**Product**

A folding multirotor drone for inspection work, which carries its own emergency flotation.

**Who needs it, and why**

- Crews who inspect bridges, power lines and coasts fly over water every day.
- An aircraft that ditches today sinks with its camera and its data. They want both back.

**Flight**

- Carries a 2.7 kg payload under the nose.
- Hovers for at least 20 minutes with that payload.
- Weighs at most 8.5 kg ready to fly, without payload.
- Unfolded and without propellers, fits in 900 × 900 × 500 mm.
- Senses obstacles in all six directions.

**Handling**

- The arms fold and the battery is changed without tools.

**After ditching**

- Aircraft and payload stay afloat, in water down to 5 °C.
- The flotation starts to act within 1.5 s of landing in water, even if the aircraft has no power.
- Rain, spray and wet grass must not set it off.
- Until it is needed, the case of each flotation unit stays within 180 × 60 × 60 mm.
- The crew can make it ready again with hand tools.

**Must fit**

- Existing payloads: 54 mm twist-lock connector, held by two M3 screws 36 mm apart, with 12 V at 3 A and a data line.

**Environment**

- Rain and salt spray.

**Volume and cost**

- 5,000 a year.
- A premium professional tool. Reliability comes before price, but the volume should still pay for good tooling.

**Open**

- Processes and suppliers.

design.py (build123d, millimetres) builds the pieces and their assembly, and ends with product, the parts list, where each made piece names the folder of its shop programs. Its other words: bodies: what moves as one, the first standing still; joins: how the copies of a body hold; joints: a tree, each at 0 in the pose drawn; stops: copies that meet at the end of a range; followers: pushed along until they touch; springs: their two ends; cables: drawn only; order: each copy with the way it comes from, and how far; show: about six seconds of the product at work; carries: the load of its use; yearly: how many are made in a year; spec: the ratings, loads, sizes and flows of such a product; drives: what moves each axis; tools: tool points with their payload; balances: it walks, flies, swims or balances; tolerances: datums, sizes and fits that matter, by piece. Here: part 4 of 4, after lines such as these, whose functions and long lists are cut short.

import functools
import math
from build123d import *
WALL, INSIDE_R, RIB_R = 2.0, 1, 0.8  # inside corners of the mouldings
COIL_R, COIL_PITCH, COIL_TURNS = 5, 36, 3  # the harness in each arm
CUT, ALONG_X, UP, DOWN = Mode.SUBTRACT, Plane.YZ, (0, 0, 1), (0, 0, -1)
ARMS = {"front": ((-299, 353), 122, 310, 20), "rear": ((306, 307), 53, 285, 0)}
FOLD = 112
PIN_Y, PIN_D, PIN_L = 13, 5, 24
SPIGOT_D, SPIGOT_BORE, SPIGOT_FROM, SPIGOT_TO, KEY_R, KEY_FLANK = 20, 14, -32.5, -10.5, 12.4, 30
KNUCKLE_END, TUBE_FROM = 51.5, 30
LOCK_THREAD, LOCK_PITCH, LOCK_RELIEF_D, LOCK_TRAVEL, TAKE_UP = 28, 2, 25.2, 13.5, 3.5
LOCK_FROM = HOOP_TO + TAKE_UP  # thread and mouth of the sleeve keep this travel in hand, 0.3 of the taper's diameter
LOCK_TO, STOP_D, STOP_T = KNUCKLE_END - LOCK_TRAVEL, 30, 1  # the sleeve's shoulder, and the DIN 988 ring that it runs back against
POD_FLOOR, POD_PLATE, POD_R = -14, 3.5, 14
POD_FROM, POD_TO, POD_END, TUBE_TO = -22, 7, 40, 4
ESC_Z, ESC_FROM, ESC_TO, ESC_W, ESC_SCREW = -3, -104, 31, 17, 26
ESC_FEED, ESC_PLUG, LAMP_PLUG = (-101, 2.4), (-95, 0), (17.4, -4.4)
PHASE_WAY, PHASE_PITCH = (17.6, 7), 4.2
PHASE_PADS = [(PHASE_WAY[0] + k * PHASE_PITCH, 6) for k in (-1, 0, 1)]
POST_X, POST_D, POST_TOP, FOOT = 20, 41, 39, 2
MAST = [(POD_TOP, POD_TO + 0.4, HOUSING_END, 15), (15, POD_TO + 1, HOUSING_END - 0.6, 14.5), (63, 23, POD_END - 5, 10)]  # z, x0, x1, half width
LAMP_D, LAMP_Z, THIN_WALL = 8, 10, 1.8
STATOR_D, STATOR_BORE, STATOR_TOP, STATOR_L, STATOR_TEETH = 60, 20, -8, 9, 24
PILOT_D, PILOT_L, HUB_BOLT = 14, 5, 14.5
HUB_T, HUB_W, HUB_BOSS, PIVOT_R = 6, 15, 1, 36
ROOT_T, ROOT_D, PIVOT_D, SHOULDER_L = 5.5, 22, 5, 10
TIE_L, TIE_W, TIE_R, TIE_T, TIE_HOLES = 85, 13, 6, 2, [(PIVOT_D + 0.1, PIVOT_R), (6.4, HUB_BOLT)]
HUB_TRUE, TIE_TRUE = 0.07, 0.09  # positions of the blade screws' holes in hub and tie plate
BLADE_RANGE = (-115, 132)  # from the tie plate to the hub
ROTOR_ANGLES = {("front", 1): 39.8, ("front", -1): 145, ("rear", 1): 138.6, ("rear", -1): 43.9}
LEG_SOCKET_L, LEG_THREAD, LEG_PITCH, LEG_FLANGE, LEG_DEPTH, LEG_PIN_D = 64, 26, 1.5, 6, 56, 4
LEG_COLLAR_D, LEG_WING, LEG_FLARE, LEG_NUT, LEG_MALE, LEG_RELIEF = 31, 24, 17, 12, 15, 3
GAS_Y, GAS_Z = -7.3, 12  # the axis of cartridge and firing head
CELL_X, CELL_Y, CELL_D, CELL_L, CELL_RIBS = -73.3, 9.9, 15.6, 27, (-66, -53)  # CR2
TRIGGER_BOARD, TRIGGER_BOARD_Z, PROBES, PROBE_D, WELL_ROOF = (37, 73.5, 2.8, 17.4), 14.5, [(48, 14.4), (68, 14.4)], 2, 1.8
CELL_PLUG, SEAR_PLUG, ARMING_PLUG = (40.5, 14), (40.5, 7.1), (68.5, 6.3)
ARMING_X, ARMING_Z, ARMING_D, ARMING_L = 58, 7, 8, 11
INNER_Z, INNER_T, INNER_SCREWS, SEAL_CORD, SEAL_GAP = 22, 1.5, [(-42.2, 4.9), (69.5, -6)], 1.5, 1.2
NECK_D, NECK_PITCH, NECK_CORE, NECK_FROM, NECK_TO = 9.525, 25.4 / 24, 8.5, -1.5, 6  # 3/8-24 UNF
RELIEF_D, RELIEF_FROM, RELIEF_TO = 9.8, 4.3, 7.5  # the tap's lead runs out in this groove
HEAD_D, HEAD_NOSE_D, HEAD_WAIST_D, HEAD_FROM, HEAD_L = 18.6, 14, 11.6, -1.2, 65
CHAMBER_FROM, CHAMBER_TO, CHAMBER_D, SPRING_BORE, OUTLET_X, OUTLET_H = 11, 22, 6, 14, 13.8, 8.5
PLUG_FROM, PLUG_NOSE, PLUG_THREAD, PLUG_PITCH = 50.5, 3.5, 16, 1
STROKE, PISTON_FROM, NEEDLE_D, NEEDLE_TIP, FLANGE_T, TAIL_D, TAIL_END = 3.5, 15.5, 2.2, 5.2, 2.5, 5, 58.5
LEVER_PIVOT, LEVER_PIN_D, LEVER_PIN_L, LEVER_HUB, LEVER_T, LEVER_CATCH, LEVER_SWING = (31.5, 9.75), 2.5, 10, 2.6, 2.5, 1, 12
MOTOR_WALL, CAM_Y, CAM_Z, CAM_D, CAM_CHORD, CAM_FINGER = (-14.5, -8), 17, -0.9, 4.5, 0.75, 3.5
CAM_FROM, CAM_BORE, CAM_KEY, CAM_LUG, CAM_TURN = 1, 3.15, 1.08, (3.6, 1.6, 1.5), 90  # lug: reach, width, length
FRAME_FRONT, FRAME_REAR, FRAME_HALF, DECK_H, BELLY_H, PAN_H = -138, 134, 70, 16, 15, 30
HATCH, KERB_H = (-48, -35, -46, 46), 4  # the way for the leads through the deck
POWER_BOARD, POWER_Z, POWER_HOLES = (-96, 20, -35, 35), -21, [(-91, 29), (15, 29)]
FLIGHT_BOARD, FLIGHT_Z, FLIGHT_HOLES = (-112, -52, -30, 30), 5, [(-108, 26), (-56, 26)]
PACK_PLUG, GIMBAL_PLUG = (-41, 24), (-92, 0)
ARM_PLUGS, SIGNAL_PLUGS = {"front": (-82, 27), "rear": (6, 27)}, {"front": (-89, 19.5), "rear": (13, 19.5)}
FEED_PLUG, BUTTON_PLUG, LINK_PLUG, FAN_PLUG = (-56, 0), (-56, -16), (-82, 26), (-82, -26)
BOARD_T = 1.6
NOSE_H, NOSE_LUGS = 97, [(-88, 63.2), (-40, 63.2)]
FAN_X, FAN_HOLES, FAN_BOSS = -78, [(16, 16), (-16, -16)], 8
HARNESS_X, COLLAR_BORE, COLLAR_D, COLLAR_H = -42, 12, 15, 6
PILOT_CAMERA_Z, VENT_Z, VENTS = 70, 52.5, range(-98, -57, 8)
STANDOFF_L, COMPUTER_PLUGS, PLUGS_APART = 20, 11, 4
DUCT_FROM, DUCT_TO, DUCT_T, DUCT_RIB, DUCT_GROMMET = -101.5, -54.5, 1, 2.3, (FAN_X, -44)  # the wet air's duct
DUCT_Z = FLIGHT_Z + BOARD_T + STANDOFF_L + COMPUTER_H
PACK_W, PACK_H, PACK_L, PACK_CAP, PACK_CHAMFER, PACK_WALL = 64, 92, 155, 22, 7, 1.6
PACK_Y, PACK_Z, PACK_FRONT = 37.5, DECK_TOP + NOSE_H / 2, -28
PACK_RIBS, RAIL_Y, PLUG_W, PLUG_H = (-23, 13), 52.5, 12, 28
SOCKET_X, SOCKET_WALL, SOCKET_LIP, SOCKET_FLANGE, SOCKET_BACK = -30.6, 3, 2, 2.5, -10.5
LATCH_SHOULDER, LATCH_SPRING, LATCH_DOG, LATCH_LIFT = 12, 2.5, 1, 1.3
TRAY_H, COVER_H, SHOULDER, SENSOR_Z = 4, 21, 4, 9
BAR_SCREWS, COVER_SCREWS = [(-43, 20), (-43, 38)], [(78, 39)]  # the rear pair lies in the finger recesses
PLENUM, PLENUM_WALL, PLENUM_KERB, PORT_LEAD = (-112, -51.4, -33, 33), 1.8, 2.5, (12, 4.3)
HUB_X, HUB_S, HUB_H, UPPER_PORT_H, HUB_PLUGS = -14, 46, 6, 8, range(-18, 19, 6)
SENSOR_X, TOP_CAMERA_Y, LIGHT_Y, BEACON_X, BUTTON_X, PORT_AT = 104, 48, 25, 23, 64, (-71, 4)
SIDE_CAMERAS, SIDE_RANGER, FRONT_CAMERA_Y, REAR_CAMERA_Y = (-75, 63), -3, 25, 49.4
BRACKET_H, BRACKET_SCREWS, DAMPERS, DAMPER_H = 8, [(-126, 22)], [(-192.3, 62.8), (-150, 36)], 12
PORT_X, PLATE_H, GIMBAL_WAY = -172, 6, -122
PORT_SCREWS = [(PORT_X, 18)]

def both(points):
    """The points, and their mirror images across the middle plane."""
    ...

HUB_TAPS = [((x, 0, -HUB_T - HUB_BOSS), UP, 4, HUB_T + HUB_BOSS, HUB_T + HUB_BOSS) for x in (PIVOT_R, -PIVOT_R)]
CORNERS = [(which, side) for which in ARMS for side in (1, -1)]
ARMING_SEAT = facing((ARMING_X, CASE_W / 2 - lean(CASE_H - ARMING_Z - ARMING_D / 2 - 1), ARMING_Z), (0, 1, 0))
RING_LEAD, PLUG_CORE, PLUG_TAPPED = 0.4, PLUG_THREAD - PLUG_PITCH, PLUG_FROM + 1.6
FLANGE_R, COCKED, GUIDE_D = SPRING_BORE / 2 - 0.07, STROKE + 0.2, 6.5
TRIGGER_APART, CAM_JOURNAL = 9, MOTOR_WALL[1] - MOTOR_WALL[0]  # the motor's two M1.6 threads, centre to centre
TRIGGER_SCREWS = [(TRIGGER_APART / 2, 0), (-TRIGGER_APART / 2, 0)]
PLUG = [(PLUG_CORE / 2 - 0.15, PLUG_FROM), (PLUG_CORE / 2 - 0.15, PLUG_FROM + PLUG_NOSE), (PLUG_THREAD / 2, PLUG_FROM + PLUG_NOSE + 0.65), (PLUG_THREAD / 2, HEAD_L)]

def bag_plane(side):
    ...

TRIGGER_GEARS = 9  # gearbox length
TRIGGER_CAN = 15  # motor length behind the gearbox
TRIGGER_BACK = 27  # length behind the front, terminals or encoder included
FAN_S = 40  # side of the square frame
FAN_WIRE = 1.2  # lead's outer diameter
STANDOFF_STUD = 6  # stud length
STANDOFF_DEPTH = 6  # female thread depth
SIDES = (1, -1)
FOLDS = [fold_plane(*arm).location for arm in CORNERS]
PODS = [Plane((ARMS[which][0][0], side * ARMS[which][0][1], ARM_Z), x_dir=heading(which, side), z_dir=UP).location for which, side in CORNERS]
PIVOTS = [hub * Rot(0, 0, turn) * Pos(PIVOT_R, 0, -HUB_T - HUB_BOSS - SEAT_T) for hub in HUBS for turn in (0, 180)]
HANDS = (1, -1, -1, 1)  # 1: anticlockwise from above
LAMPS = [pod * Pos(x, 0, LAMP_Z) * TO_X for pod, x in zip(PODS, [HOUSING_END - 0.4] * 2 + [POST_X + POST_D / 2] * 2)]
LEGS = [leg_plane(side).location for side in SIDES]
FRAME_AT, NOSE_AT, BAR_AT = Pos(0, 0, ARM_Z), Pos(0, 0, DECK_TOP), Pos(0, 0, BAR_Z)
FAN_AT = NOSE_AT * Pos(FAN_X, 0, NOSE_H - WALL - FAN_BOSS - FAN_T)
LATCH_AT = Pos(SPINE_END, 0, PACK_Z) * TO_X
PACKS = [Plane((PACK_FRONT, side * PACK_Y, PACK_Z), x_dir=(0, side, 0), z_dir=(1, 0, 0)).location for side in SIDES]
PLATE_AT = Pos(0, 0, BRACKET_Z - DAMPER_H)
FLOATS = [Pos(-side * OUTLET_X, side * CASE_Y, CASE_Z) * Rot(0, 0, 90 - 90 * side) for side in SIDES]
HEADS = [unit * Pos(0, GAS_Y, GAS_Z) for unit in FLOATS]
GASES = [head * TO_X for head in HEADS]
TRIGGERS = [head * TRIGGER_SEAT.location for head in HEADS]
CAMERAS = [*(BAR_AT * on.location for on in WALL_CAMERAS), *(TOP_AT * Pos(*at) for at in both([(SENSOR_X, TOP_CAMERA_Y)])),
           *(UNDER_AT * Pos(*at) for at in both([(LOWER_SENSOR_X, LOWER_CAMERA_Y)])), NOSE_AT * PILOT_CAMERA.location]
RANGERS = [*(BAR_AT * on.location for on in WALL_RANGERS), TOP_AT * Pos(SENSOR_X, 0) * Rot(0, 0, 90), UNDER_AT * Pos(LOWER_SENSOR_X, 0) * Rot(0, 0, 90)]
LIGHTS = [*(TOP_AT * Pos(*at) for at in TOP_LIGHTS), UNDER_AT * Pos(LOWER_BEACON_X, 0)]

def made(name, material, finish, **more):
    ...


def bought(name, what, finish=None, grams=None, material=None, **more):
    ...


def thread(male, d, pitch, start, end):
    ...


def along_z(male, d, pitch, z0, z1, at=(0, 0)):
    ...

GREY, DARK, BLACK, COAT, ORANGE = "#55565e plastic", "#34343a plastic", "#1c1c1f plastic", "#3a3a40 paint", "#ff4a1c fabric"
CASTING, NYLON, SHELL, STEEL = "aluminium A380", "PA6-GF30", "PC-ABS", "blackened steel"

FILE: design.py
MOTOR = "frameless outrunner motor 6009, 24 slots, 28 magnets, 130 KV, 52.8 V, 400 W continuous"  # 1.1 N m at 15 A; 5000 rpm from 41 V
GEAR_MOTOR = "micro metal gear motor N20, 3 V, 30 rpm, shaft 4 mm long"
# Machine screws go in with thread locker, the valve's stem with thread sealant.
SCREWS = {"Frame screw": "ISO7380 M4x25", "Leg screw": "ISO7380 M4x10", "Bracket screw": "ISO7380 M3x14", "Port screw": "ISO7380 M3x12", "Hub screw": "ISO7380 M3x10",
          **dict.fromkeys(("Nose screw", "Spine screw"), "ISO7380 M3x8"), **dict.fromkeys(("Latch plate screw", "Motor screw"), "ISO10642 M3x8"), "Pod screw": "ISO7380 M3x5",
          **dict.fromkeys(("Power board screw", "Computer screw", "Controller screw", "Shaft screw", "Housing screw"), "ISO7380 M3x6"), "Anti-drop screw": "ISO7380 M3x30", "Anti-drop nut": "ISO10511 M3",
          "Fan screw": "TAPPING 2.9x16", "Bar screw": "TAPPING 2.9x32", "Cover screw": "TAPPING 2.9x9.5", "Float screw": "TAPPING 2.2x6.5", "Trigger screw": "ISO4762 M1.6x8"}
PIECES = {
    **made("Belly", CASTING, COAT), **made("Deck", CASTING, COAT), **made("Spine", CASTING, COAT),
    **made("Nose housing", SHELL, GREY), **made("Top tray", SHELL, GREY), **made("Top cover", SHELL, GREY), **made("Port cap", "rubber EPDM", "#4c4d54 rubber"),
    **made("Heat sink", "aluminium 6063-T6", "black anodised aluminium"), **made("Latch plate", NYLON, GREY), **made("Battery latch", NYLON, BLACK),
    **made("Battery case", "PC-ABS V0", "#44454b plastic"), **made("Battery cap", "PC-ABS V0", DARK), **made("Cell pad", "foam", "black foam"), **made("Duct floor", "aluminium 5052-H32", "black anodised aluminium"),
    **made("Gimbal bracket", NYLON, BLACK), **made("Gimbal plate", NYLON, DARK),
    **made("Fork", CASTING, COAT), **made("Motor mount", CASTING, "#26262a paint"),
    **made("Knuckle", CASTING, COAT, threads=[thread(True, LOCK_THREAD, LOCK_PITCH, (LOCK_FROM, 0, 0), (KNUCKLE_END, 0, 0))]),
    **made("Lock sleeve", NYLON, "#2a2a2e plastic", threads=[along_z(False, LOCK_THREAD, LOCK_PITCH, LOCK_FROM, LOCK_TO)]),
    **made("Radio mast", "ASA", BLACK), **made("Antenna post", "ASA", DARK), **made("Antenna cap", "ASA", DARK),
    **made("Motor base", CASTING, "#202023 paint"), **made("Motor bell", CASTING, "#202023 paint"), **made("Motor shaft", "stainless steel 303", "stainless steel"),
    **made("Bearing spacer", "aluminium 6061-T6", "aluminium"), **made("Propeller hub", CASTING, COAT), **made("Tie plate", "aluminium 5052-H32", "black anodised aluminium"),
    **made("Board holder", "rubber EPDM", "black rubber"),
    **made("CCW blade", NYLON, "#29292e plastic"), **made("CW blade", NYLON, "#29292e plastic"),
    **made("Leg socket", CASTING, COAT, threads=[along_z(True, LEG_THREAD, LEG_PITCH, LEG_NUT - LEG_SOCKET_L, LEG_RELIEF + 2.5 - LEG_SOCKET_L)]),
    **made("Leg collar", NYLON, DARK, threads=[along_z(False, LEG_THREAD, LEG_PITCH, LEG_RELIEF, LEG_NUT)]),
    **made("Leg tee", NYLON, BLACK), **made("Skid cap", "rubber EPDM", "#3c3436 rubber"),
    **made("Float case", "PP", BLACK), **made("Inner cover", "PP", BLACK), **made("Grip pad", "rubber EPDM", "black rubber"),
    **made("Firing head", CASTING, COAT, threads=[thread(False, NECK_D, NECK_PITCH, (HEAD_FROM, 0, 0), (RELIEF_FROM, 0, 0)), thread(False, PLUG_THREAD, PLUG_PITCH, (PLUG_TAPPED, 0, 0), (HEAD_L, 0, 0))]),
    **made("Spring plug", "aluminium 6061-T6", "anodised aluminium", threads=[along_z(True, PLUG_THREAD, PLUG_PITCH, PLUG[2][1], HEAD_L)]),
    **{name: entry for piece in ("Striker", "Piercing pin", "Sear lever", "Sear cam") for name, entry in made(piece, "stainless steel 420", "stainless steel").items()},
    **made("Main spring", "stainless steel 304", "stainless steel"), **made("Return spring", "stainless steel 304", "stainless steel"),
    # The panels are cut flat from TPU-coated nylon, welded on their flanges, and take this shape from the gas
    **{name: entry for side in ("Right", "Left") for half in ("upper", "lower") for name, entry in made(f"{side} {half} panel", "fabric", ORANGE).items()},
    **made("Power board", "FR4", "green"), **made("Flight board", "FR4", "green"), **made("Speed controller", "FR4", "green"), **made("Trigger board", "FR4", "green"),
    **{name: {"bought": what, "finish": STEEL} for name, what in SCREWS.items()},
    **{name: {"bought": f"shoulder screw 5 x {length}, M4, 12.9", "material": "alloy steel 12.9", "finish": STEEL, "grams": 4, "threads": [along_z(True, 4, 0.7, -2, -8)]}
       for name, length in (("Blade screw", SHOULDER_L), ("Latch screw", LATCH_SHOULDER))},
    **bought("Latch washer", "multi-turn wave spring washer 5.3 x 8, free height 5.5, 30 N at 2.5, solid 1", "stainless steel", 0.2, "spring steel"),
    **bought("Blade spring washer", "multi-turn wave spring washer 5.3 x 10, free height 3, 30 N at 1.5, solid 0.6", "stainless steel", 0.25, "spring steel"),
    **bought("Preload washer", "wave spring washer 8.2 x 10.6 for bearing 688, free height 1.6, 25 N at 0.8", "stainless steel", 0.05, "spring steel"),
    **bought("Blade washer", "ptfe washer M5, 5.3 x 10 x 0.5", "white plastic", 0.06, "PTFE"), **bought("Seat washer", "hardened washer M4, 4.1 x 11 x 1, 45 HRC", STEEL, 0.6, "hardened steel"),
    **bought("Shaft washer", "large or penny washer ISO7093 M3.5, 11 x 0.8, zinc steel", "zinc steel", 0.55, "mild steel"),
    **bought("Anti-drop washer", "large or penny washer ISO7093 M3, 9 x 0.8, zinc steel", "zinc steel", 0.35, "mild steel"),
    **bought("Stop ring", "shim ring DIN 988, 22 x 30 x 1, stainless steel, blackened", STEEL, 2.6, "stainless steel"),
    **bought("Fold pin", "hardened dowel pin 5 m6 x 24, stainless steel, ISO 8734", "ground steel", 3.7, "hardened stainless steel, 52 HRC"),
    **bought("Fold bush", "flanged plain bush 5 x 7 x 5, flange 11, plastic", "dark grey plastic", 0.22, "filled pa6 with solid lubricant"),
    **bought("Gap filler", "soft two-part silicone resin, thermally conductive, 2 W/mK", "#c98fa0 rubber", 8, "silicone"),
    **bought("Leg pin", "ISO2338 4x24"), **bought("Pin seal", "ORING 4x1"), **bought("Seat ring", "ORING 4x1.5"), **bought("Valve seal", "ORING 8x1.5"),
    **bought("Lever pin", "hardened dowel pin 2.5 m6 x 10, steel, ISO 8734", "ground steel", 0.4, "hardened steel, 60 HRC"),
    **bought("Cover seal", "round EPDM sealing cord 1.5, spliced to a loop of 365", "black rubber", 0.8, "rubber EPDM"),
    **bought("Arming button", "sealed snap-in push button 8 mm with blue LED, 3 V 20 mA", "#c8c8cc plastic", 1.5, "PC"),
    **bought("Tether", "nylon webbing 10 x 1, sewn to a loop", "black fabric", 1, "fabric"), **bought("Tether patch", "TPU-coated nylon anchor patch 24", ORANGE, 0.3, "fabric"),
    **bought("Dump valve", "capped dump valve for inflatables, bore 10, flange 26", BLACK, 1.5, "TPU"),
    **bought("Water probe", "headed contact pin 2 x 5, gold-plated brass", "brass", 0.2, "brass"),
    # The motor bearings are ordered sealed on both sides and in stainless steel, 8 x 16 x 5
    **bought("Bearing outer ring", "BEARING 688", "stainless steel", 4.1, "stainless steel"), **bought("Bearing inner ring", "BEARING 688", "stainless steel", 1.5, "stainless steel"),
    **bought("Standoff", "male-female hexagon standoff M3 x 20 + 6, 5.5 across flats, brass", "brass", 4.45, "brass", threads=[along_z(True, 3, 0.5, -0.75, -STANDOFF_STUD), along_z(False, 3, 0.5, STANDOFF_L, STANDOFF_L - STANDOFF_DEPTH)]),
    **bought("Front tube", "carbon fibre tube 22 x 20 x 284, ends slotted", "#2b2b2c plastic", 30, "carbon fibre composite"),
    **bought("Rear tube", "carbon fibre tube 22 x 20 x 259, ends slotted", "#2b2b2c plastic", 27, "carbon fibre composite"),
    **bought("Strut", "carbon fibre tube 20 x 18 x 271.5, slotted and cross-drilled", "#2b2b2c plastic", 26, "carbon fibre composite"),
    **bought("Skid", "carbon fibre tube 20 x 18 x 332", "#2b2b2c plastic", 31, "carbon fibre composite"),
    **bought("Stator core", MOTOR, "#2f3a30 paint", 84, "electrical steel"),
    **bought("Stator winding", MOTOR, "copper", 46, "copper"),
    **bought("Magnet ring", MOTOR, STEEL, 50, "steel"),
    **bought("Cell stack", "lithium polymer pouch cell stack 12S, 52.8 V, 5935 mAh, with protection board, 80 A fuse and thermistor", "aluminium", 1215, "pouch cells"),
    **bought("Battery plug", "reversible blade connector plug, 4 blades, 60 A", BLACK, 14, "PBT"), **bought("Battery socket", "reversible blade connector snap-in panel socket, 4 blades, 60 A", BLACK, 16, "PBT"),
    **bought("Camera", "camera module with 10 mm lens barrel, 3.3 V 0.3 W", "#101014 plastic", 4, "PBT and glass"),
    **bought("Range finder", "infrared time-of-flight sensor module, 5 V 0.3 W", "#4a3d14 plastic", 4, "PC"),
    **bought("Light", "white LED light module 18 mm, 5 V 1 W", "#e8e8ec plastic", 5, "PC"), **bought("Status lamp", "red and green LED indicator 8 mm, 3.3 V 20 mA", "#7ae08a plastic", 1, "PC"),
    **bought("Power button", "sealed push button 20 mm, 60 V 50 mA", "#4c4d54 plastic", 6, "PC"),
    **bought("Vision computer", "vision and radio computer module, 12 V 12 W", "aluminium", 85, "aluminium"),
    **bought("Sensor hub", "camera and sensor aggregator module, 28 sockets, 12 V 1 W", "#1d5c30 plastic", 12, "FR4"),
    **bought("Upper port", "sealed payload socket 34 mm with moulded lead, 12 V 1 A and data", BLACK, 8, "PBT"),
    **bought("Frame seal", "one-part silicone sealant, formed in place", "black rubber", 1.5, "silicone"),
    **bought("Duct seal", "EPDM edge seal for 1 mm sheet, spliced to a loop of 315", "black rubber", 2, "rubber EPDM"),
    **bought("Fan grommet", "slit rubber cable grommet 2 for a 6 mm hole", "black rubber", 0.1, "rubber"),
    **bought("Pack vent", "self-adhesive pressure vent 10 mm, membrane on a polyester backing", "white plastic", 0.05, "PET"),
    **bought("Fan frame", "axial fan 40 x 40 x 10, 5 V, 11 m3/h, IP68", BLACK, 9.9, "PBT"), **bought("Fan rotor", "axial fan 40 x 40 x 10, 5 V, 11 m3/h, IP68", DARK, 6.8, "PBT"),
    **bought("Radio antenna", "2.4 and 5.8 GHz adhesive dipole antenna", "#1d5c30 plastic", 2, "FR4"), **bought("Satellite antenna", "GNSS helix antenna, 3.3 V", "copper", 18, "FR4"),
    **bought("Grommet", "rubber cable grommet 6.4 for an 8.5 mm hole", "black rubber", 0.2, "rubber"), **bought("Strain relief", "slit rubber strain relief bush 7.6 x 24 for a 13 mm hole", "black rubber", 2.7, "rubber"),
    **bought("Damper", "rubber ball damper 13 x 12 for 6 mm holes", "black rubber", 1.4, "rubber"),
    **bought("Gimbal port", "twist-lock gimbal connector 54 mm", "#26262a paint", 48, "aluminium", threads=[along_z(False, 3, 0.5, 0, -7, at) for at in both([(0, PORT_SCREWS[0][1])])]),
    **bought("Strap", "nylon webbing 20 x 1", "black fabric", 2, "fabric"), **bought("Buckle", "quick-release buckle for 20 mm webbing", BLACK, 2, "acetal"),
    **bought("Cartridge", "CO2 cartridge 12 g, 3/8-24 UNF", "zinc steel", 44, "steel", threads=[along_z(True, NECK_D, NECK_PITCH, NECK_FROM, NECK_TO)]),
    **bought("Trigger cell", "lithium cell CR2, 3 V, 0.85 Ah, with welded tags, leads and PTC protection", "steel", 11, "nickel steel can with filling"),
    **bought("Trigger motor", GEAR_MOTOR, "zinc steel", 8.5, "steel", threads=[along_z(False, 1.6, 0.35, 0, -2, at) for at in TRIGGER_SCREWS]), **bought("Trigger shaft", GEAR_MOTOR, "steel", 1.1, "steel"),
    **bought("Inflation valve", "M5 swivel inflation stem with check valve, soft TPU neck and flange", "brass", 9, "TPU on brass", threads=[along_z(True, 5, 0.8, 3.6, OUTLET_H)]),
}


def names(piece, *numbers):
    return [f"{piece}-{n}" for n in numbers]


def first(piece, count):
    return names(piece, *range(1, count + 1))


def pair(piece, n):
    """The two copies that belong to arm or side n."""
    return names(piece, 2 * n - 1, 2 * n)


def four(piece, n):
    return names(piece, *range(4 * n - 3, 4 * n + 1))


def numbered(n, *pieces):
    return [f"{piece}-{n}" for piece in pieces]


def point(place, at=(0, 0, 0)):
    return [round(v, 3) for v in (place * Pos(*at)).position]


def way(place, direction):
    return [round(v, 5) for v in (place * Pos(*direction)).position - place.position]


def put(copies, direction=None, travel=20, place=Location(), **more):
    step = {"put": [copies] if isinstance(copies, str) else copies, **more}
    return {**step, "from": way(place, direction), "travel": travel} if direction else step


def group(name, *steps):
    return {"group": name, "steps": list(steps)}


def run(body, place, *stations):
    """Stations of a cable: a point and the way that it runs there."""
    return [[body, point(place, at), way(place, direction)] for at, direction in stations]


def cable(d, colour, *runs):
    return {"d": d, "finish": f"{colour} rubber", "through": [station for stations in runs for station in stations]}


OUT, IN = (1, 0, 0), (-1, 0, 0)
BLADE_NAMES = [*pair("CCW blade", 1), *first("CW blade", 4), *pair("CCW blade", 2)]
ARM_NAMES = [f"{which} {'right' if side > 0 else 'left'}" for which, side in CORNERS]
UNLOCKED = LOCK_TRAVEL / LOCK_PITCH * 360
bodies, joins, joints, stops, drives, springs, followers, cables, order = {"frame": []}, [], [], [], [], [], [], [], []


def joint(name, kind, on, copies, place, axis, **more):
    bodies[name] = copies
    joints.append({"name": name, "type": kind, "on": on, "moves": name, "at": point(place), "axis": way(place, axis), **more})


def stowed(k):
    """The sleeve run back, and both blades laid along the arm."""
    arm, (which, side) = ARM_NAMES[k], CORNERS[k]
    turn = (side * (ARMS[which][1] + STOW[which]) + 90 - ROTOR_ANGLES[which, side] + 180) % 360 - 180
    return {f"{arm} lock": UNLOCKED, f"{arm} rotor": round(turn, 1), f"{arm} blade 1": 90, f"{arm} blade 2": -90}


STOW = {"front": -25, "rear": 22}  # how far the stowed blades point outboard of their arm

# Arms and rotors. The sleeve holds an arm open; folded, it is kept by the transport case
for k, arm in enumerate(ARM_NAMES):
    n, m, front = k + 1, k % 2 + 1, k < 2
    fold, pod = FOLDS[k], PODS[k]
    tube_name = f"{'Front' if front else 'Rear'} tube-{m}"
    housing = numbered(m, "Radio mast", "Radio antenna") if front else numbered(m, "Antenna post", "Satellite antenna", "Antenna cap")
    outers, inners, slips = pair("Bearing outer ring", n), pair("Bearing inner ring", n), four("Blade washer", n)
    joint(f"{arm} arm", "hinge", "frame", [tube_name, *housing, *outers, *four("Motor screw", n), *pair("Pod screw", n), *pair("Fold bush", n), *numbered(n, "Knuckle", "Stop ring", "Motor mount", "Grommet", "Board holder",
          "Speed controller", "Gap filler", "Controller screw", "Housing screw", "Status lamp", "Motor base", "Bearing spacer", "Stator core", "Stator winding")],
          fold * Pos(0, PIN_Y), UP, range=[0, FOLD], holds_by=numbered(n, "Lock sleeve", "Fork"),
          after=stowed(k) if front else {**stowed(k - 2), f"{ARM_NAMES[k - 2]} arm": FOLD, **stowed(k)})
    stops += [{"joint": f"{arm} arm", "at": at, "between": numbered(n, "Knuckle", "Fork")} for at in (0, FOLD)]
    joint(f"{arm} lock", "screw", f"{arm} arm", [f"Lock sleeve-{n}"], fold, OUT, pitch=LOCK_PITCH, range=[0, UNLOCKED])
    stops.append({"joint": f"{arm} lock", "at": UNLOCKED, "between": numbered(n, "Lock sleeve", "Stop ring")})
    joint(f"{arm} rotor", "hinge", f"{arm} arm", [*inners, *numbered(n, "Motor bell", "Magnet ring", "Motor shaft", "Preload washer", "Shaft washer", "Shaft screw", "Propeller hub", "Tie plate"),
          *slips, *(name for piece in ("Hub screw", "Seat washer", "Blade spring washer", "Blade screw") for name in pair(piece, n))], pod, UP)
    drives.append({"joint": f"{arm} rotor", "by": numbered(n, "Stator core", "Magnet ring"), "rated": 0.7, "peak": 1.1, "speed": 30000, "brake": False})
    for b in (2 * k, 2 * k + 1):
        joint(f"{arm} blade {b % 2 + 1}", "hinge", f"{arm} rotor", [BLADE_NAMES[b]], PIVOTS[b], UP, range=sorted(HANDS[k] * a for a in BLADE_RANGE), holds_by=[f"Blade washer-{2 * b + 2}", BLADE_NAMES[b]])
    joins += [*([f"Fork-{n}", half, "clamp"] for half in ("Belly-1", "Deck-1")), [*numbered(n, "Fold pin", "Fork"), "press"], [*numbered(n, "Strain relief", "Fork"), "press"], [*numbered(n, "Grommet", "Motor mount"), "press"],
              [tube_name, f"Knuckle-{n}", "glue"], [*numbered(n, "Stop ring", "Knuckle"), "glue"], [tube_name, f"Motor mount-{n}", "glue"], [f"Board holder-{n}", tube_name, "press"], [f"Gap filler-{n}", tube_name, "glue"], [f"Status lamp-{n}", housing[0], "glue"],
              *([name, housing[0], "glue"] for name in housing[1:]), [*numbered(n, "Stator core", "Motor base"), "glue"],
              *([name, f"Motor base-{n}", "glue"] for name in outers), *([name, f"Motor shaft-{n}", how] for name, how in zip(inners, ("glue", "press"))), *([name, f"Knuckle-{n}", "press"] for name in pair("Fold bush", n)),
              [*numbered(n, "Motor shaft", "Motor bell"), "press"], [*numbered(n, "Magnet ring", "Motor bell"), "glue"]]
    order += [
        group(f"{arm} bell", put(f"Motor bell-{n}"), put(f"Motor shaft-{n}", DOWN, 35), put([outers[1], inners[1]], UP, 25), put(f"Magnet ring-{n}", UP, 10)),
        group(f"{arm} motor", put(f"Motor base-{n}"), put(numbered(n, "Stator core", "Stator winding"), DOWN, 25), put([outers[0], inners[0]], DOWN, 25), put(f"Bearing spacer-{n}", DOWN, 20),
              put(f"@{arm} bell", DOWN, 30), put(f"Preload washer-{n}", UP, 10), put(f"Shaft washer-{n}", UP, 10), put(f"Shaft screw-{n}", UP, 15)),
        group(f"{arm} housing", put(housing[0]), *([put(housing[1], path=[way(pod, (-6, 0, 0)), [0, 0, -75]])] if front else [put(housing[1], UP, 10), put(housing[2], UP, 45)]),
              put(f"Status lamp-{n}", path=[way(pod, (-6, 0, 0)), [0, 0, -30]])),
        group(f"{arm} propeller", put(f"Propeller hub-{n}"), put(pair("Seat washer", n), DOWN, 10), put(slips[::2], DOWN, 10), put(BLADE_NAMES[2 * k:2 * k + 2], DOWN, 20), put(slips[1::2], DOWN, 10),
              put(pair("Blade spring washer", n), DOWN, 10), put(f"Tie plate-{n}", DOWN, 15), put(pair("Blade screw", n), DOWN, 25)),
        # The harness is soldered to the controller on the bench, and goes through the tube ahead of it.
        group(f"{arm} controller", put(f"Speed controller-{n}"), put(f"Board holder-{n}", IN, 30, pod)),
        group(arm, put(f"Knuckle-{n}"), *(put(name, side, 10, fold) for name, side in zip(pair("Fold bush", n), (UP, DOWN))), put(f"Fork-{n}", IN, 45, fold), put(f"Fold pin-{n}", UP, 30, fold),
              put(tube_name, OUT, 30, fold), put(f"Lock sleeve-{n}", OUT, 320, fold), put(f"Stop ring-{n}", OUT, 290, fold),
              put(f"Motor mount-{n}", OUT, 35, pod), put(f"Grommet-{n}", UP, 10), put(f"@{arm} controller", OUT, 150, pod),
              put(f"Controller screw-{n}", UP), put(f"Gap filler-{n}", in_place="poured"), put(f"Strain relief-{n}", IN, 12, fold), put(f"@{arm} motor", DOWN), put(four("Motor screw", n), UP, 40),
              put(f"@{arm} housing", UP, 40), put(pair("Pod screw", n), UP, 15), put(f"Housing screw-{n}", OUT, 15, pod), put(f"@{arm} propeller", DOWN), put(pair("Hub screw", n), DOWN, 30))]

# Body
joint("battery latch", "turn-slide", "frame", ["Battery latch-1"], LATCH_AT, UP, range={"slide": [0, LATCH_LIFT]}, after={"battery latch.slide": LATCH_LIFT}, holds_by=["Latch plate-1", "Battery latch-1"])
springs.append({"copy": "Latch washer-1", "from": ["battery latch", point(LATCH_AT, (0, 0, LATCH_SHOULDER - LATCH_SPRING))], "to": ["frame", point(LATCH_AT, (0, 0, LATCH_SHOULDER))]})
stops += [{"joint": "battery latch.slide", "at": at, "between": ["Battery latch-1", other]} for at, other in ((0, "Latch plate-1"), (LATCH_LIFT, "Latch screw-1"))]
UNLATCHED = {"battery latch.slide": LATCH_LIFT, "battery latch.turn": 90}
joint("fan", "hinge", "frame", ["Fan rotor-1"], FAN_AT, UP)
joins += [*([name, "Top cover-1", "glue"] for name in [*first("Camera", 10), *first("Range finder", 5), *first("Light", 3), "Power button-1", "Upper port-1", "Sensor hub-1"]),
          *([name, "Belly-1", "glue"] for name in ("Camera-11", "Camera-12", "Range finder-6", "Light-4")),
          ["Camera-13", "Nose housing-1", "glue"], *([name, "Nose housing-1", "snap"] for name in first("Battery socket", 2)), ["Frame seal-1", "Belly-1", "glue"],
          ["Port cap-1", "Top cover-1", "press"], ["Grommet-5", "Belly-1", "press"], *([name, "Duct floor-1", "glue"] for name in ("Vision computer-1", "Heat sink-1", "Duct seal-1")), ["Fan grommet-1", "Duct floor-1", "press"],
          *([name, plate, "snap"] for name in first("Damper", 4) for plate in ("Gimbal bracket-1", "Gimbal plate-1")),
          *([f"Anti-drop {hung}-{n}", f"{on}-{n}", "rests"] for n in range(1, 5) for hung, on in (("screw", "Anti-drop washer"), ("washer", "Damper")))]
from_inside = lambda name, place, down: put(name, path=[way(place, (0, 0, -4)), [0, 0, -down]])
order += [
    group("cover", put("Top cover-1"), *(from_inside(f"Camera-{k + 1}", CAMERAS[k], 25) for k in range(8)), *(from_inside(f"Range finder-{k + 1}", RANGERS[k], 25) for k in range(4)),
          put([*names("Camera", 9, 10), "Range finder-5", *first("Light", 3), "Power button-1", "Upper port-1", "Sensor hub-1"], DOWN, 30), put("Port cap-1", UP, 10)),
    group("nose", put("Nose housing-1"), from_inside("Camera-13", CAMERAS[12], 90), put(["Fan frame-1", "Fan rotor-1"], DOWN, 100), put(first("Fan screw", 2), DOWN, 100)),
    group("deck", put("Deck-1"), put("Spine-1", UP, 10), put(names("Spine screw", 2, 4), DOWN, 30)),
    group("duct", put("Duct floor-1"), put("Duct seal-1", in_place="wound"), put("Fan grommet-1", UP, 10), put("Heat sink-1", UP)),
    group("gimbal mount", put("Gimbal plate-1"), put("Gimbal port-1", DOWN), put(first("Port screw", 2), UP), put(first("Damper", 4), UP, 10), put("Gimbal bracket-1", UP, 10),
          put(four("Anti-drop washer", 1), UP, 10), put(first("Anti-drop screw", 4), UP, 35), put(four("Anti-drop washer", 2), DOWN, 10), put(first("Anti-drop nut", 4), DOWN, 10)),
    put("Belly-1"), *(put(f"Leg socket-{n}", DOWN, 20, leg) for n, leg in enumerate(LEGS, 1)), *(put(four("Leg screw", n), UP, 50, leg) for n, leg in enumerate(LEGS, 1)),
    put(["Camera-11", "Camera-12", "Range finder-6", "Light-4", "Grommet-5"], UP, 40), put("Power board-1", UP, 30), put(first("Power board screw", 4), UP, 30),
    # The body is built from below, and each lead is plugged while its socket lies open: all of the power board's before the deck goes on, whose hatch they pass;
    # those of flight board and computer before the nose; the packs' leads outside the nose's windows; the trunk on its loop, before the cover is shut.
    *(put(f"@{arm}", UP, 30) for arm in ARM_NAMES), put("Frame seal-1", in_place="poured"), put("@deck", UP, 30), put(first("Frame screw", 8), DOWN, 30),
    put("Flight board-1", UP), put(first("Standoff", 4), UP), put("Vision computer-1", UP), put(first("Computer screw", 4), UP), put("@duct", UP),
    put("@nose", UP, 70), put(first("Nose screw", 4), UP, 110), put(first("Battery socket", 2), OUT, 20),
    put("Top tray-1", UP), put(names("Spine screw", 1, 3), UP), put("@cover", UP, 30), put(first("Bar screw", 4), UP, 40), put(first("Cover screw", 2), UP),
    put("@gimbal mount", DOWN, 20), put(first("Bracket screw", 2), DOWN, 40), put("Latch plate-1", OUT, 10), put(first("Latch plate screw", 2), OUT)]

# Batteries, legs and floats
for n, side in enumerate(("right", "left"), 1):
    pack, leg, unit, head, gas, bag = PACKS[n - 1], LEGS[n - 1], FLOATS[n - 1], HEADS[n - 1], GASES[n - 1], bag_plane(SIDES[n - 1]).location
    upper, lower = (f"{side.title()} {half} panel-1" for half in ("upper", "lower"))
    one = lambda piece: f"{piece}-{n}"
    joint(f"{side} battery", "slide", "frame", numbered(n, "Battery case", "Battery cap", "Cell stack", "Battery plug", "Pack vent") + pair("Cell pad", n), pack, UP, range=[0, PACK_L + 15], comes_out=True, after=UNLATCHED)
    joint(f"{side} striker", "slide", "frame", [one("Striker")], gas, UP, range=[0, COCKED])
    joint(f"{side} piercing pin", "slide", "frame", numbered(n, "Piercing pin", "Pin seal"), gas, UP, range=[0, COCKED])
    joint(f"{side} sear lever", "hinge", "frame", [one("Sear lever")], head * Pos(*LEVER_PIVOT), UP, range=[0, LEVER_SWING], holds_by="load", after={f"{side} striker": COCKED})
    joint(f"{side} sear", "hinge", "frame", numbered(n, "Sear cam", "Trigger shaft"), TRIGGERS[n - 1] * Pos(0, 0, CAM_JOURNAL / 2), DOWN, range=[0, CAM_TURN],
          after={f"{side} striker": COCKED, f"{side} sear lever": LEVER_SWING})
    drives.append({"joint": f"{side} sear", "by": numbered(n, "Trigger motor", "Trigger shaft"), "rated": 0.06, "peak": 0.22, "speed": 180, "brake": False})
    followers.append({"joint": f"{side} piercing pin", "between": numbered(n, "Piercing pin", "Striker"), "toward": 1})
    stops += [{"joint": f"{side} striker", "at": at, "between": numbered(n, "Striker", piece)} for at, piece in ((0, "Firing head"), (COCKED, "Spring plug"))]
    stops += [{"joint": f"{side} sear lever", "at": at, "between": numbered(n, "Sear lever", piece)} for at, piece in ((0, "Float case"), (LEVER_SWING, "Firing head"))]
    springs += [{"copy": one("Main spring"), "from": [f"{side} striker", point(gas, (0, 0, CHAMBER_TO + FLANGE_T))], "to": ["frame", point(gas, (0, 0, PLUG_FROM))]},
                {"copy": one("Return spring"), "from": ["frame", point(gas, (0, 0, CHAMBER_FROM))], "to": [f"{side} piercing pin", point(gas, (0, 0, PISTON_FROM))]}]
    joins += [[one("Battery cap"), one("Battery case"), "weld"], [one("Battery plug"), one("Battery case"), "glue"], [one("Cell stack"), one("Battery cap"), "glue"],
              [one("Pack vent"), one("Battery case"), "glue"], *([name, one("Cell stack"), "glue"] for name in pair("Cell pad", n)),
              [one("Strut"), one("Leg tee"), "glue"], [one("Skid"), one("Leg tee"), "glue"], [one("Leg pin"), one("Strut"), "glue"],
              *([name, one("Skid"), "press"] for name in pair("Skid cap", n)), *([name, one("Float case"), "press"] for name in pair("Grip pad", n)),
              *([name, other, "tie"] for name in pair("Strap", n) for other in numbered(n, "Skid", "Float case")),
              *([name, one(piece), how] for name in pair("Water probe", n) for piece, how in (("Trigger board", "solder"), ("Float case", "overmould"))),
              [one("Lever pin"), one("Firing head"), "press"], [one("Arming button"), one("Float case"), "snap"], [one("Cover seal"), one("Inner cover"), "press"],
              [upper, lower, "weld"], [one("Dump valve"), upper, "glue"], *([name, lower, "glue"] for name in (one("Inflation valve"), *pair("Tether patch", n))),
              *([name, one("Skid"), "tie"] for name in pair("Tether", n)), *([*numbered(k, "Tether", "Tether patch"), "sew"] for k in (2 * n - 1, 2 * n)),
              *([*numbered(k, "Buckle", "Strap"), "sew"] for k in (2 * n - 1, 2 * n))]
    order += [
        group(f"{side} cells", put(one("Cell stack")), *(put(name, (0, up, 0), 10, pack) for name, up in zip(pair("Cell pad", n), SIDES))),
        group(f"{side} pack", put(one("Battery case")), put(numbered(n, "Battery plug", "Pack vent"), OUT, 150), put(f"@{side} cells", OUT, 150), put(one("Battery cap"), OUT, 30)),
        put(f"@{side} pack", OUT, 190),
        group(f"{side} leg", put(one("Leg tee")), put(one("Skid"), OUT, 210), put(f"Skid cap-{2 * n - 1}", IN, 30), put(f"Skid cap-{2 * n}", OUT, 30), put(one("Strut"), UP, 40, leg),
              put(one("Leg collar"), UP, 70, leg), put(one("Leg pin"), OUT, 30, aside={one("Leg collar"): way(leg, (0, 0, -20))})),
        put(f"@{side} leg", DOWN, 60, leg),
        # Without the main spring, the return spring keeps pin and striker back: the lever is shut, the cam turned behind it, and the cartridge goes in unpierced.
        group(f"{side} pin", put(one("Piercing pin")), put(one("Pin seal"), UP, 10, gas)),
        group(f"{side} head", put(one("Firing head")), put(one("Sear cam"), IN, 20, head), put(numbered(n, "Trigger motor", "Trigger shaft"), IN, 10, head), put(pair("Trigger screw", n), OUT, 12, head),
              put(one("Return spring"), UP, 60, gas), put(f"@{side} pin", UP, 65, gas), put(one("Striker"), UP, 50, gas), put(one("Sear lever"), (0, 1, 0), 20, head), put(one("Lever pin"), UP, 15),
              put(one("Seat ring"), DOWN, 30, gas), put(one("Cartridge"), DOWN, 30, gas, aside=dict.fromkeys(numbered(n, "Piercing pin", "Pin seal", "Striker"), way(gas, (0, 0, STROKE)))),
              put(one("Main spring"), UP, 45, gas), put(one("Spring plug"), UP, 20, gas)),
        group(f"{side} cover", put(one("Inner cover")), put(one("Cover seal"), DOWN, 10), put(one("Valve seal"), UP, 10)),
        group(f"{side} bag", put(lower), put(one("Inflation valve"), DOWN), put(pair("Tether patch", n), DOWN, 10, bag), put(upper, UP, 20, bag), put(one("Dump valve"), UP, 10, bag)),
        group(f"{side} float", put(one("Float case")), put(pair("Water probe", n), DOWN, 25), put(one("Arming button"), (0, 1, 0), 15, unit), put(one("Trigger board"), UP, 40), put(f"@{side} head", UP, 40),
              put(one("Trigger cell"), UP, 40), put(f"@{side} cover", UP, 30), put(pair("Float screw", n), UP, 30), put(pair("Grip pad", n), (0, -1, 0), 10, unit), put(f"@{side} bag", UP, 40)),
        put(f"@{side} float", (0, 1, 0), 60, unit), put([*pair("Strap", n), *pair("Tether", n)], in_place="threaded"), put(pair("Buckle", n), (0, -1, 0), 10, unit)]
order += [put("Battery latch-1", OUT), put("Latch washer-1", OUT), put("Latch screw-1", OUT)]

# Rails and what they feed
#   52.8 V, 60 A peak: each pack, through its socket and 6 mm2 leads, to a switch and ideal diode of its own on the power board, which start softly and limit
#     the current; no current flows into a pack or an empty bay. 15 A peak through a 20 A fuse and 1.5 mm2 to each speed controller.
#   12 V, 3 A: step-down on the power board; the computer by way of the flight board, and the hub and upper port by way of the trunk. Each speed controller makes its own.
#   12 V, 3 A: a second step-down behind its own fuse, for the gimbal port alone. The port's video and commands go over a data lead to the computer.
#   5 V, 0.5 A: a third, for 100 V and with its own fuse; flight board (3.3 V by its regulator) and fan, which a transistor on the flight board switches.
#   3.3 V and 5 V, 10 W: one lead from the hub to each camera, range finder and light of the bar, and from the computer to the others; a coaxial lead to each antenna.
#   Rotors: each on the bridge of its speed controller, three phase leads, commanded over CAN; sensorless, and braked only as far as the bus stays under 58 V.
#     Its lamp hangs on the same board.
#   On and off: the power button wakes both switches, and the flight board holds them on; a long press, on the ground, makes it let go, and all rails and bridges are dead.
#   Each pack's blades are mirrored, - + + -, so that it fits either bay; its data line is left out
#   3 V, 0.7 A: each float's own cell; its trigger board reads the arming button and the probes, and drives the sear's motor both ways.
LEFT, RIGHT = (0, -1, 0), (0, 1, 0)
POWER_TOP, FLIGHT_TOP, COMPUTER_TOP, ESC_TOP = POWER_Z + BOARD_T, FLIGHT_Z + BOARD_T, FLIGHT_Z + BOARD_T + STANDOFF_L + WALL, ESC_Z + BOARD_T
POLES = ((1, "red"), (-1, "black"))
BACK_EDGE, PLUG_Z = FLIGHT_BOARD[1], COMPUTER_TOP + 1.7


def through_arm(k, y, z):
    """From the frame through fork and knuckle, then in a loose coil in the tube, which the fold draws out."""
    length, arm = ARMS[CORNERS[k][0]][2], f"{ARM_NAMES[k]} arm"
    start, climb = TUBE_FROM + COIL_PITCH / 2 - length, COIL_PITCH / (2 * math.pi)
    turns = [step * math.pi / 2 for step in range(4 * COIL_TURNS + 1)]
    helix = [((start + climb * a, y + COIL_R * math.cos(a), z + COIL_R * math.sin(a)), (climb, -COIL_R * math.sin(a), COIL_R * math.cos(a))) for a in turns]
    return [*run("frame", PODS[k], ((SPIGOT_FROM - 5 - length, y, z), OUT), ((SPIGOT_TO - length, y, z), OUT)), *run(arm, PODS[k], ((TUBE_FROM - length, y, z), OUT), *helix)]


def down_from_computer(y, onward):
    """Through the deck's opening, and level again under its ribs."""
    return [*run("frame", NOSE_AT, ((BACK_EDGE, y, PLUG_Z), OUT), ((HARNESS_X - 3, y, 15), DOWN), ((HARNESS_X - 3, y, -WALL), DOWN)),
            *run("frame", FRAME_AT, ((HARNESS_X - 3 + 10 * onward, y, 3), (onward, 0, 0)))]


for k, (which, side) in enumerate(CORNERS):
    arm, pod, onward = f"{ARM_NAMES[k]} arm", PODS[k], -1 if which == "front" else 1
    rise = lambda x, y: run("frame", FRAME_AT, ((x, y, POWER_TOP), UP), ((x + 16 * onward, y + 2 * side, -2), (onward, 0.3 * side, 0)))
    x, y = ARM_PLUGS[which]
    cables += [cable(2.8, colour, rise(x, side * (y - 2.5 * pole)), through_arm(k, pole * ESC_FEED[1], 0), run(arm, pod, ((ESC_FEED[0], pole * ESC_FEED[1], ESC_TOP + 1.4), OUT))) for pole, colour in POLES]
    x, y = SIGNAL_PLUGS[which]
    cables.append(cable(2.4, "grey", rise(x, side * y), through_arm(k, 0, 2.6), run(arm, pod, ((ESC_PLUG[0] - 12, 0, 4), OUT), ((*ESC_PLUG, ESC_TOP + 3), (1, 0, -0.5)))))
    aerial = [((19, 0, 16), (0.5, 0, 1)), ((MAST[1][2] - 4.2, 0, 24), (0.6, 0, 1))] if which == "front" else [((POST_X, 0, 20), UP), ((POST_X, 0, POST_TOP - 4), UP)]
    cables.append(cable(1.4, "brown", down_from_computer(side * (4.5 + onward / 2) * PLUGS_APART, onward), through_arm(k, 0, -3.1), run(arm, pod, ((ESC_FROM - 6, 0, 6.6), OUT), ((POD_TO + 1, 0, 6.6), OUT), *aerial)))
    for (x, y), colour in zip(PHASE_PADS, ("red", "yellow", "blue")):
        close = (PHASE_WAY[0] + (x - PHASE_WAY[0]) * 0.4, PHASE_WAY[1] + (1.2 if x == PHASE_WAY[0] else -0.8))
        cables.append(cable(2.2, colour, run(arm, pod, ((x, y, ESC_Z), DOWN), ((*close, POD_FLOOR + 1), DOWN), ((*close, POD_FLOOR + STATOR_TOP + 2.2), DOWN))))
    cables.append(cable(1.2, "grey", run(arm, pod, ((*LAMP_PLUG, ESC_TOP), UP), ((LAMP_PLUG[0] + 7, -3, LAMP_Z), (1, 0.4, 0))), run(arm, LAMPS[k], ((0, 0, -4.4), UP))))

# Each pack's leads arch over in the nose, so that the socket can be drawn out of its window.
for side in SIDES:
    (x, y), top = PACK_PLUG, NOSE_H / 2 + PLUG_H / 2 + SOCKET_WALL
    for pole, colour in POLES:
        lane = SOCKET_X + SOCKET_BACK + 3.2 - 2.4 * pole
        arch = [((lane, side * PACK_Y, top), UP), ((lane, side * (PACK_Y - 14.5), top + 14.5), (0, -side, 0)), ((lane, side * (PACK_Y - 29), top), DOWN), ((x, side * (y - 3.6 * pole), KERB_H + 4), DOWN)]
        cables.append(cable(4.6, colour, run("frame", NOSE_AT, *arch), run("frame", FRAME_AT, ((x, side * (y - 3.6 * pole), POWER_TOP), DOWN))))
level = FLIGHT_TOP + 2
to_gimbal = lambda y: [*run("frame", FRAME_AT, ((GIMBAL_WAY + 14, y, 2), IN), ((GIMBAL_WAY, y, WALL - BELLY_H), DOWN), ((GIMBAL_WAY, y, -BELLY_H - BRACKET_H), DOWN)),
                       *run("frame", PLATE_AT, ((PORT_X + 27, y, -PLATE_H - 6), IN))]
cables += [
    cable(3.6, "grey", run("frame", FRAME_AT, ((HARNESS_X, 0, POWER_TOP), UP), ((HARNESS_X + 2, 0, DECK_H - 2), UP)), run("frame", NOSE_AT, ((BACK_EDGE - 1, 0, level), IN))),
    cable(3, "grey", run("frame", NOSE_AT, ((LINK_PLUG[0], FLIGHT_BOARD[3] - 1, level), RIGHT), ((LINK_PLUG[0], 41, (level + COMPUTER_TOP) / 2), UP), ((LINK_PLUG[0], FLIGHT_BOARD[3], COMPUTER_TOP - 1), LEFT))),
    cable(2, "red", run("frame", NOSE_AT, ((FAN_PLUG[0], FLIGHT_BOARD[2] + 1, level), LEFT), ((*DUCT_GROMMET, 24), UP), ((*DUCT_GROMMET, DUCT_Z + 6), UP), ((FAN_X + 14, -46, 56), UP), ((FAN_X, -42, 70), UP)),
          run("frame", FAN_AT, ((0, -FAN_S / 2, FAN_WIRE / 2), RIGHT))),
    cable(3, "black", run("frame", FRAME_AT, ((*GIMBAL_PLUG, POWER_TOP), UP)), to_gimbal(-1.55)),
    cable(3, "blue", down_from_computer(3 * PLUGS_APART, -1), to_gimbal(1.55)),
    cable(1.2, "black", run("frame", NOSE_AT, ((FLIGHT_BOARD[0] + 2, 0, COMPUTER_TOP), UP), ((FLIGHT_BOARD[0] - 2, 24, 42), UP), ((FLIGHT_BOARD[0] + 2, 0, PILOT_CAMERA_Z - 12), UP)),
          run("frame", CAMERAS[12], ((0, 0, -6.5), UP)))]

# Sensors, each with the depth of its back
UNDER = [(CAMERAS[10], 6.5), (CAMERAS[11], 6.5), (RANGERS[5], 6), (LIGHTS[3], 4.5)]
for (at, back), plug in zip(UNDER, (-2, 2, 1, -1)):
    y = plug * PLUGS_APART
    cables.append(cable(1.2, "black", down_from_computer(y, 1), run("frame", FRAME_AT, ((at.position.X - 12, (y + 3 * at.position.Y) / 4, -4), OUT)), run("frame", at, ((0, 0, -back), UP))))
HUB_Z, HUB_FRONT, HUB_BACK = COVER_H - WALL - 4, HUB_X - HUB_S / 2, HUB_X + HUB_S / 2


def from_hub(plug, side, sensor, back, *between):
    """From a socket of the hub's right, left or rear edge (side 1, -1 or 0), by way of points in the bar, to the back of a sensor."""
    start = ((HUB_X + HUB_PLUGS[plug], side * HUB_S / 2, HUB_Z), (0, side, 0)) if side else ((HUB_BACK, HUB_PLUGS[plug], HUB_Z), OUT)
    cables.append(cable(1.2, "black", run("frame", BAR_AT, start, *between), run("frame", sensor, ((0, 0, -back), UP))))


for k, side in enumerate(SIDES):
    ahead = lambda x, y, z: ((x, side * y, z), IN)
    astern = lambda x, y, z: ((x, side * y, z), OUT)
    past_bosses, past_plenum = ahead(BAR_SCREWS[1][0], 47, 5), ahead(PLENUM[0] + 6, 40, 5)
    from_hub(2, side, CAMERAS[4 + k], 6.5, past_bosses, past_plenum, ((PLENUM[0] - 4, side * 31, 8), (-0.3, -side, 0)))
    from_hub(3, side, CAMERAS[2 * k], 6.5, past_bosses, ahead(SIDE_CAMERAS[0] + 9, 46, 8))
    from_hub(4, side, RANGERS[k], 6)
    from_hub(5, side, CAMERAS[2 * k + 1], 6.5, astern(30, 40, 5), astern(SIDE_CAMERAS[1] - 9, 45, 8))
    from_hub(6, side, CAMERAS[8 + k], 6.5, astern(30, 35, 4), astern(COVER_SCREWS[0][0], 47, 4), astern(SENSOR_X - 9, TOP_CAMERA_Y, 5))
    from_hub(3 + 3 * side, 0, CAMERAS[6 + k], 6.5, astern(40, 22, 4), astern(COVER_SCREWS[0][0], 30, 3), astern(SENSOR_X + 3, REAR_CAMERA_Y - 1, 7))
    from_hub(3 + 2 * side, 0, LIGHTS[k], 4.5, astern(45, 15, 6), astern(SENSOR_X - 10, LIGHT_Y - 1, 7))
    from_hub(3 + side, 0, RANGERS[4 - k], 6, astern(45, 7, 7), astern(SENSOR_X - 10, 3, 7))
from_hub(1, 1, RANGERS[2], 6, ((BAR_SCREWS[1][0], 45, 3), IN), ((PLENUM[0] + 6, 38, 3), IN), ((PLENUM[0] - 5, 26, 3), LEFT), ((PLENUM[0] - 5, 8, 7), LEFT))
from_hub(3, 0, LIGHTS[2], 4.5, ((BEACON_X - 5, 0, 10), OUT))

# Trunk and button lead come up through the collar, and each lies in a loop on the tray, so that they are plugged with the cover lifted.
through_collar = lambda y: [*run("frame", NOSE_AT, ((HARNESS_X - 1, y, NOSE_H - 14), UP), ((HARNESS_X - 1, y, NOSE_H + COLLAR_H - 2), UP))]
cables += [
    cable(3.6, "black", run("frame", NOSE_AT, ((BACK_EDGE, 0, PLUG_Z), OUT), ((HARNESS_X + 1, 0, PLUG_Z + 14), UP)), through_collar(1.5),
          run("frame", BAR_AT, ((HUB_FRONT + 6, -4, 9), (1, -0.6, 0)), ((HUB_X + 8, -17, 5), OUT), ((HUB_BACK + 4, 0, 4), RIGHT), ((HUB_X + 8, 17, 4), IN),
              ((HUB_FRONT + 4, 6, 6), (-1, -0.4, 0)), ((HUB_FRONT - 10, -3, 10), (-0.3, -0.5, 1)), ((HUB_FRONT, HUB_PLUGS[2], HUB_Z), OUT))),
    cable(1.6, "grey", run("frame", NOSE_AT, ((BACK_EDGE - 1, BUTTON_PLUG[1], level), OUT), ((HARNESS_X - 3, BUTTON_PLUG[1], level + 10), UP), ((HARNESS_X - 4, -6, 50), UP)), through_collar(-3),
          run("frame", BAR_AT, ((HUB_FRONT + 3, -10, 5), (1, -1, -0.2)), ((HUB_BACK, -27, 1), OUT), ((BUTTON_X + 16, -12, 1), RIGHT), ((BUTTON_X + 7, 0, 3), IN), ((BUTTON_X, 0, COVER_H - 10), UP))),
    cable(3, "black", run("frame", BAR_AT, ((*PORT_AT, COVER_H - WALL - UPPER_PORT_H), (1, 0.4, -1)), ((PLENUM[1] - 3, *PORT_LEAD), OUT), ((PLENUM[1] + 3, *PORT_LEAD), OUT), ((HUB_FRONT, HUB_PLUGS[5], HUB_Z), OUT)))]

for unit in FLOATS:
    socket, high = TRIGGER_BOARD_Z + BOARD_T + 1.5, INNER_Z - 2
    for pole, colour in POLES:
        leave = lambda y: [((TRIGGER_BOARD[0] + 1, y, socket), IN), ((20, y, high), IN), ((MOTOR_WALL[0] - TRIGGER_GEARS - TRIGGER_CAN + 3, y, high), IN)]
        terminal = (MOTOR_WALL[0] - TRIGGER_BACK + 1.2, GAS_Y + CAM_Y + 0.8, GAS_Z + CAM_Z + 4 * pole)
        cables.append(cable(1, colour, run("frame", unit, *leave(SEAR_PLUG[1] + 1.5 - 0.6 * pole), ((terminal[0] - 0.5, terminal[1] + 3.5, terminal[2] + 3), DOWN), (terminal, LEFT))))
        cables.append(cable(1, colour, run("frame", unit, *leave(CELL_PLUG[1] - 0.6 * pole), ((CELL_X + CELL_L - 1 + (pole > 0), CELL_Y - 1.5 * pole + 1, GAS_Z + 4 - 2.4 * pole), (-1, 0, -0.6)))))
    cables.append(cable(1.6, "grey", run("frame", unit, ((ARMING_PLUG[0], TRIGGER_BOARD[2] + 1, socket), LEFT), ((ARMING_PLUG[0], -0.5, 12), DOWN), ((ARMING_X + 4, 3.6, ARMING_Z), (-1, 0.6, 0)),
                                         ((ARMING_X, ARMING_SEAT.origin.Y - ARMING_L, ARMING_Z), RIGHT))))

STOWED = {name: angle for k in range(4) for name, angle in stowed(k).items()}
SWING = lambda which, angle: {f"{which} {side} arm": angle for side in ("right", "left")}
FLOAT_MOVE = lambda piece, value: {f"{side} {piece}": value for side in ("right", "left")}
SPIN = {f"{arm} rotor": 1440 * hand for arm, hand in zip(ARM_NAMES, HANDS)}
SHOW = [{"move": STOWED, "seconds": 0.7}, {"move": SWING("front", FOLD), "seconds": 0.6}, {"move": SWING("rear", FOLD), "seconds": 0.6},
        {"move": {"battery latch.slide": LATCH_LIFT, **FLOAT_MOVE("striker", COCKED)}, "seconds": 0.2}, {"move": FLOAT_MOVE("sear lever", LEVER_SWING), "seconds": 0.1},
        {"move": {"battery latch.turn": 90, **FLOAT_MOVE("sear", CAM_TURN)}, "seconds": 0.3},
        {"move": {"battery latch.turn": 0, **SWING("rear", 0)}, "seconds": 0.6}, {"move": {"battery latch.slide": 0, **SWING("front", 0)}, "seconds": 0.6}, {"move": dict.fromkeys(STOWED, 0), "seconds": 0.7},
        {"light": True, "seconds": 0.2}, {"move": SPIN, "seconds": 2, "steady": True},
        {"move": FLOAT_MOVE("sear", 0), "seconds": 0.2}, {"move": FLOAT_MOVE("sear lever", 0), "seconds": 0.1}, {"move": FLOAT_MOVE("striker", 0), "seconds": 0.1}]
product = {
    "name": "Folding quadcopter with two emergency floats",
    "yearly": 5000,
    "pieces": PIECES, "bodies": bodies, "joins": joins, "joints": joints, "stops": stops, "drives": drives, "springs": springs, "followers": followers, "cables": cables, "order": order,
    "tolerances": {"Tie plate": {"general": "ISO 2768-mK", "datums": [[0, 0, 0], [PIVOT_R, 0, TIE_T / 2]],
                                 "features": [{"at": [x, 0, TIE_T / 2], "d": TIE_HOLES[0][0], "position": TIE_TRUE} for x in (PIVOT_R, -PIVOT_R)]},
                   "Propeller hub": {"general": "ISO 2768-mK", "datums": [[PILOT_D / 2 + 2, 0, 0], [0, 0, -HUB_T / 2]],
                                     "features": [{"at": [x, 0, -HUB_T / 2], "d": d, "position": HUB_TRUE} for (x, _, _), _, d, *_ in HUB_TAPS]}},
    "balances": True,
    "tools": [{"on": "Gimbal port-1", "at": point(PLATE_AT, (PORT_X, 0, -PLATE_H - 15)), "payload_kg": 2.7}],
    "show": SHOW,
    "carries": [{"on": ["Gimbal port-1"], "newtons": 27}],
    "spec": {"grams": 6580, "volts": 52.8,
             "loads": [*({"on": f"Motor base-{n}", "newtons": 43, "way": list(UP)} for n in range(1, 5)), *({"on": f"Skid-{n}", "newtons": 91, "way": list(UP)} for n in (1, 2)),
                       *({"in": f"Firing head-{n}", "bar": 60} for n in (1, 2))],
             "flows": [{"of": "carbon dioxide", "bar": 60, "in": point(gas, (0, 0, 3)), "out": point(gas, (0, HEAD_D, OUTLET_X))} for gas in GASES]},
}
